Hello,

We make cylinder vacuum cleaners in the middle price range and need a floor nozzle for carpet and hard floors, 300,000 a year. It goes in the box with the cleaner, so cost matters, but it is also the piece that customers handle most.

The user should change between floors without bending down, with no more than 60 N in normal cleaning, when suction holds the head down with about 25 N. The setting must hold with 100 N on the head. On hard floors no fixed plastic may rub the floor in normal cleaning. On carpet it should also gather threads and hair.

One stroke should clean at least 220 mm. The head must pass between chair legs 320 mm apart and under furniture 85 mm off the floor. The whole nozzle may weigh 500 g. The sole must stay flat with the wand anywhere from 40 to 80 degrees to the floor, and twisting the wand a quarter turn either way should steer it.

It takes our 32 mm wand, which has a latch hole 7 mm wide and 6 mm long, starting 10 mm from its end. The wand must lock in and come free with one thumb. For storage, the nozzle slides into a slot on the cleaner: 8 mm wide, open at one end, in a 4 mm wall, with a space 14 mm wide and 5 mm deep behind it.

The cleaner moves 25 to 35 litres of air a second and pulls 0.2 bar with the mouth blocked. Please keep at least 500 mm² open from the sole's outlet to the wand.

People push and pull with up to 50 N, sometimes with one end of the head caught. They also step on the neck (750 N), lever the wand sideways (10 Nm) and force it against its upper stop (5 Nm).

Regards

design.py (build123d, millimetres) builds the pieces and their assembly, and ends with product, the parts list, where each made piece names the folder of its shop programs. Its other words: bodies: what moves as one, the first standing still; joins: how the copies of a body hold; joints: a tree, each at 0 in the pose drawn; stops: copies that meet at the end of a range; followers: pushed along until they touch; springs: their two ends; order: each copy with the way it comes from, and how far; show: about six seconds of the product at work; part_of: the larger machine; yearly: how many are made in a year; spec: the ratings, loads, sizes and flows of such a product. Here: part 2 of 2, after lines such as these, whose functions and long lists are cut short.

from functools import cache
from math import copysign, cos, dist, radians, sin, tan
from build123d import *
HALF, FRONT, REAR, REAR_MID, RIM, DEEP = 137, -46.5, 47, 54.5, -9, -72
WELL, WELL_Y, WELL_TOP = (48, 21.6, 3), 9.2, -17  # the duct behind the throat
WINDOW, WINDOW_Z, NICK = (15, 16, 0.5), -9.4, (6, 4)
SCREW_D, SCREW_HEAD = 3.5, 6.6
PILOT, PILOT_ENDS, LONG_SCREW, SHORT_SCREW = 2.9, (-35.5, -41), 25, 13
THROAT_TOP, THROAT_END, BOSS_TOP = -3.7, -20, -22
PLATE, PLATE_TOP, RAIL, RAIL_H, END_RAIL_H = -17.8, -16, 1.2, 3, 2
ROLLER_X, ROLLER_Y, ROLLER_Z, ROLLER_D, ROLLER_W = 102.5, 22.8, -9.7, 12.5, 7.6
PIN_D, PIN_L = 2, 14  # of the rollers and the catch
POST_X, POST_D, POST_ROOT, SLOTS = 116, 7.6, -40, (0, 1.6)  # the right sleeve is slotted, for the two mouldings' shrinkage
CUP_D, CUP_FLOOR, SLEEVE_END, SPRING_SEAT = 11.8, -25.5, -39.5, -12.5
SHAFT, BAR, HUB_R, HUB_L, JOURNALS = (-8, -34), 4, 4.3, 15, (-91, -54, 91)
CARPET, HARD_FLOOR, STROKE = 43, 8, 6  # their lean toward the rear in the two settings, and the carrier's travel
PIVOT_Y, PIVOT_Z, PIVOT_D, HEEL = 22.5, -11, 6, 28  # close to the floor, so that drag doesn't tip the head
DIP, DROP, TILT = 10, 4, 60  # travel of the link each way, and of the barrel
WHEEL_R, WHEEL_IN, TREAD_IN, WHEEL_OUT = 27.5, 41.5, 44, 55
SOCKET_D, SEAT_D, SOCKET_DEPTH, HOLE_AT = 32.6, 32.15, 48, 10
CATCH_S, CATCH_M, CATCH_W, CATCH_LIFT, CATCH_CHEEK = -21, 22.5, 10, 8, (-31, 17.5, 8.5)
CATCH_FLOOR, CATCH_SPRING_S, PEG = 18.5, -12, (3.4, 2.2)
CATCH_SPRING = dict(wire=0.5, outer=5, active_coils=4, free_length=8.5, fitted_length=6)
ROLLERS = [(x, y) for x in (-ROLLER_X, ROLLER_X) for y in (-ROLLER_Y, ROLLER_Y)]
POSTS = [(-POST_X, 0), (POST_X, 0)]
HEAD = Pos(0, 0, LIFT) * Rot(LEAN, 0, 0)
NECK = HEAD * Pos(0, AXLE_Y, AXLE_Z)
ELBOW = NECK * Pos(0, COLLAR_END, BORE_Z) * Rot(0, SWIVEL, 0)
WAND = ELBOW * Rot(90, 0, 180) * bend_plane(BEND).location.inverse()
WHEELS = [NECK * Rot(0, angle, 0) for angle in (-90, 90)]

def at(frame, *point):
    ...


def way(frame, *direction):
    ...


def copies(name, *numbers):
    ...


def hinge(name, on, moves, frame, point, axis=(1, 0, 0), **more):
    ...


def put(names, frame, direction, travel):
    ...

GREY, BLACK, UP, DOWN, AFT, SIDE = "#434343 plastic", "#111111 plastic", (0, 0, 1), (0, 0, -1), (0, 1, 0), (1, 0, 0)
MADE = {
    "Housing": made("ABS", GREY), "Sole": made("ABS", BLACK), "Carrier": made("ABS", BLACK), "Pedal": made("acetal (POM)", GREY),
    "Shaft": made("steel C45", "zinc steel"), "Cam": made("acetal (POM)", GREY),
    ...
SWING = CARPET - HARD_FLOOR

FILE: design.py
product = {
    "name": "Vacuum floor nozzle", "yearly": 300000, "part_of": "vacuum cleaner",

    "pieces": {
        **{name: {"folder": name.lower().replace(" ", "_"), **piece} for name, piece in MADE.items()},
        "Bristle strip": {"bought": "strip brush, nylon filament, 3.2 x 13 x 256", "material": "PA6", "finish": "#8c8c8c plastic", "grams": 7},
        "Sole screw": {"bought": f"TAPPING {SCREW_D}x{LONG_SCREW}", "finish": "blackened steel"},
        **{name: {"bought": f"TAPPING {SCREW_D}x{SHORT_SCREW}"} for name in ("Wheel screw", "Post screw")},
        "Washer": {"bought": "large or penny washer ISO7093 M3.5, 11 x 0.8, zinc steel", "material": "steel", "finish": "zinc steel", "grams": 0.5},
        # three ridges, 2.15 across at one end, bite into a fork of the carrier or a cheek of the elbow; the pin is drawn plain
        **{name: {"bought": f"grooved pin ISO 8745 {PIN_D} x {PIN_L}, half length", "material": "steel", "finish": "blackened steel", "grams": 0.35}
           for name in ("Roller pin", "Catch pin")},
    },
    "bodies": {
        "head": ["Housing-1"], "pedal": ["Shaft-1", "Pedal-1", "Cam-1"],
        "carrier": ["Carrier-1", *copies("Bristle strip", 1, 2), *copies("End strip", 1, 2), *copies("Roller pin", 1, 2, 3, 4)],
        **{f"roller {n}": [f"Roller-{n}"] for n in (1, 2, 3, 4)},
        "link": ["Link-1", "Link cover-1", "Hose-1"],  # the hose's middle goes with the link; its cuffs stay in housing and barrel
        "barrel": ["Barrel-1", "Swivel ring-1", *copies("Washer", 1, 2), *copies("Wheel screw", 1, 2)],
        **{f"wheel {n}": [f"Wheel-{n}", f"Hub cap-{n}"] for n in (1, 2)},
        "elbow": ["Elbow-1", "Catch pin-1", "Catch spring-1"], "catch": ["Catch-1"],
    },
    "joins": [
        *[[f"Lint picker-{n}", "Sole-1", "glue"] for n in (1, 2)],
        *[[f"Bristle strip-{n}", "Carrier-1", "snap"] for n in (1, 2)],
        *[[f"End strip-{n}", "Carrier-1", "glue"] for n in (1, 2)],
        *[[f"Roller pin-{n}", "Carrier-1", "press"] for n in (1, 2, 3, 4)],
        *[[f"Hub cap-{n}", f"Wheel-{n}", "snap"] for n in (1, 2)],
        *[[name, "Shaft-1", "press"] for name in ("Pedal-1", "Cam-1")],  # to the floor of each seat; the square carries the torque
        ["Hose-1", "Housing-1", "snap"], ["Hose-1", "Barrel-1", "snap"],  # suction draws each barb onto its wall
        ["Link cover-1", "Link-1", "snap"], ["Swivel ring-1", "Barrel-1", "snap"], ["Catch pin-1", "Elbow-1", "press"],
    ],
    "joints": [
        hinge("pedal", "head", "pedal", HEAD, (0, *SHAFT), range=[0, SWING], holds_by=["Cam-1", "Carrier-1"]),
        {"name": "brushes", "type": "slide", "on": "head", "moves": "carrier", "at": at(HEAD, POST_X, 0, SLEEVE_END), "axis": way(HEAD, *UP), "range": [0, WINDOW_Z - PLATE_TOP]},
        *[hinge(f"roller {n}", "carrier", f"roller {n}", HEAD, (x, y, ROLLER_Z)) for n, (x, y) in enumerate(ROLLERS, 1)],
        hinge("dip", "head", "link", HEAD, (0, PIVOT_Y, PIVOT_Z), range=[-DIP, DROP], holds_by="hand", lifted=True),
        # it turns on the stub axles; the hose runs free through the link, and bends with dip and tilt alike
        hinge("tilt", "link", "barrel", NECK, (0, 0, 0), range=[-TILT, 0], holds_by="hand", flexes="Hose-1", lifted=True),
        *[hinge(f"wheel {n}", "barrel", f"wheel {n}", place, (0, 0, WHEEL_IN), UP) for n, place in enumerate(WHEELS, 1)],
        hinge("swivel", "barrel", "elbow", ELBOW, (0, 0, 0), AFT, holds_by="hand", lifted=True),
        hinge("catch", "elbow", "catch", WAND, (0, CATCH_S, CATCH_M), range=[-CATCH_LIFT, 0]),
    ],
    "stops": [
        {"joint": "pedal", "at": 0, "between": ["Pedal-1", "Sole-1"]},
        {"joint": "pedal", "at": SWING, "between": ["Pedal-1", "Housing-1"]},
        {"joint": "brushes", "at": 0, "between": ["Carrier-1", "Housing-1"]},
        {"joint": "brushes", "at": WINDOW_Z - PLATE_TOP, "between": ["Carrier-1", "Sole-1"]},
        *[{"joint": "dip", "at": end, "between": ["Link-1", "Housing-1"]} for end in (-DIP, DROP)],
        {"joint": "tilt", "at": 0, "between": ["Barrel-1", "Link-1"]},
        {"joint": "tilt", "at": -TILT, "between": ["Barrel-1", "Link cover-1"]},
        *[{"joint": "catch", "at": end, "between": ["Catch-1", "Elbow-1"]} for end in (-CATCH_LIFT, 0)],
    ],
    "followers": [{"joint": "brushes", "between": ["Carrier-1", "Cam-1"], "toward": -1}],
    "springs": [
        *[{"copy": f"Return spring-{n}", "from": ["carrier", at(HEAD, x, y, CUP_FLOOR)], "to": ["head", at(HEAD, x, y, SPRING_SEAT)]} for n, (x, y) in enumerate(POSTS, 1)],
        {"copy": "Catch spring-1", "from": ["elbow", at(WAND, 0, CATCH_SPRING_S, CATCH_FLOOR)],
         "to": ["catch", at(WAND, 0, CATCH_SPRING_S, CATCH_FLOOR + CATCH_SPRING["fitted_length"])]},
    ],
    "order": [
        {"put": ["Housing-1"]},
        {"group": "neck", "steps": [{"put": ["Barrel-1"]}, put(["Hose-1"], HEAD, (0, -1, 0), 70)]},  # pushed home on a mandrel, and seen through the collar
        put(["@neck"], HEAD, AFT, 50), put(["Link-1"], HEAD, UP, 60), put(["Link cover-1"], HEAD, DOWN, 40),
        *[put(copies(name, n), place, UP, 25) for n, place in enumerate(WHEELS, 1) for name in ("Wheel", "Washer", "Wheel screw", "Hub cap")],
        {"group": "pedal", "steps": [
            {"put": ["Shaft-1"]}, put(["Pedal-1"], HEAD, (-1, 0, 0), 20), put(["Cam-1"], HEAD, SIDE, 20)]},
        put(["@pedal"], HEAD, UP, 70),
        {"group": "brushes", "steps": [
            {"put": ["Carrier-1"]},
            *[step for n, (x, _) in enumerate(ROLLERS, 1) for step in (
                put([f"Roller-{n}"], HEAD, UP, 15), put([f"Roller pin-{n}"], HEAD, (copysign(1, x), 0, 0), 20))],
            put(copies("Bristle strip", 1, 2) + copies("End strip", 1, 2), HEAD, UP, 15)]},
        put(["@brushes"], HEAD, UP, 40), put(copies("Return spring", 1, 2), HEAD, UP, 30),
        put(copies("Washer", 3, 4), HEAD, UP, 10), put(copies("Post screw", 1, 2), HEAD, UP, 20),
        {"group": "sole", "steps": [{"put": ["Sole-1"]}, put(copies("Lint picker", 1, 2), HEAD, UP, 10)]},
        put(["@sole"], HEAD, UP, 40), put(copies("Sole screw", 1, 2), HEAD, UP, 35),
        {"group": "elbow", "steps": [
            {"put": ["Elbow-1"]}, put(["Catch spring-1"], WAND, UP, 20), put(["Catch-1"], WAND, UP, 25), put(["Catch pin-1"], WAND, SIDE, 20),
            put(["Swivel ring-1"], NECK, UP, 50)]},
        put(["@elbow"], NECK, AFT, 40),
    ],
    "show": [
        {"move": {"pedal": SWING}, "seconds": 1},
        {"move": {"wheel 1": -360, "wheel 2": 360, **{f"roller {n}": 720 for n in (1, 2, 3, 4)}}, "seconds": 1},
        {"move": {"tilt": -7, "dip": -DIP}, "seconds": 1},
        {"move": {"swivel": 100}, "seconds": 1},
        {"move": {"swivel": 0, "tilt": 0, "dip": 0, "catch": -CATCH_LIFT}, "seconds": 1.2},
        {"move": {"pedal": 0, "catch": 0}, "seconds": 0.8},
    ],
    "spec": {
        "size": [2 * HALF, None, None], "grams": 430,
        "work": [{"drive": "pedal", "by": "foot", "out": "brushes", "travel": STROKE, "newtons": 100}],  # lifts the head against 0.2 bar on the channel
        "flows": [{"of": "air", "bar": 0.2, "in": at(HEAD, 0, WELL_Y, THROAT_END), "out": at(WAND, 0, -SOCKET_DEPTH / 2, 0), "bore": 25}],
    },
}
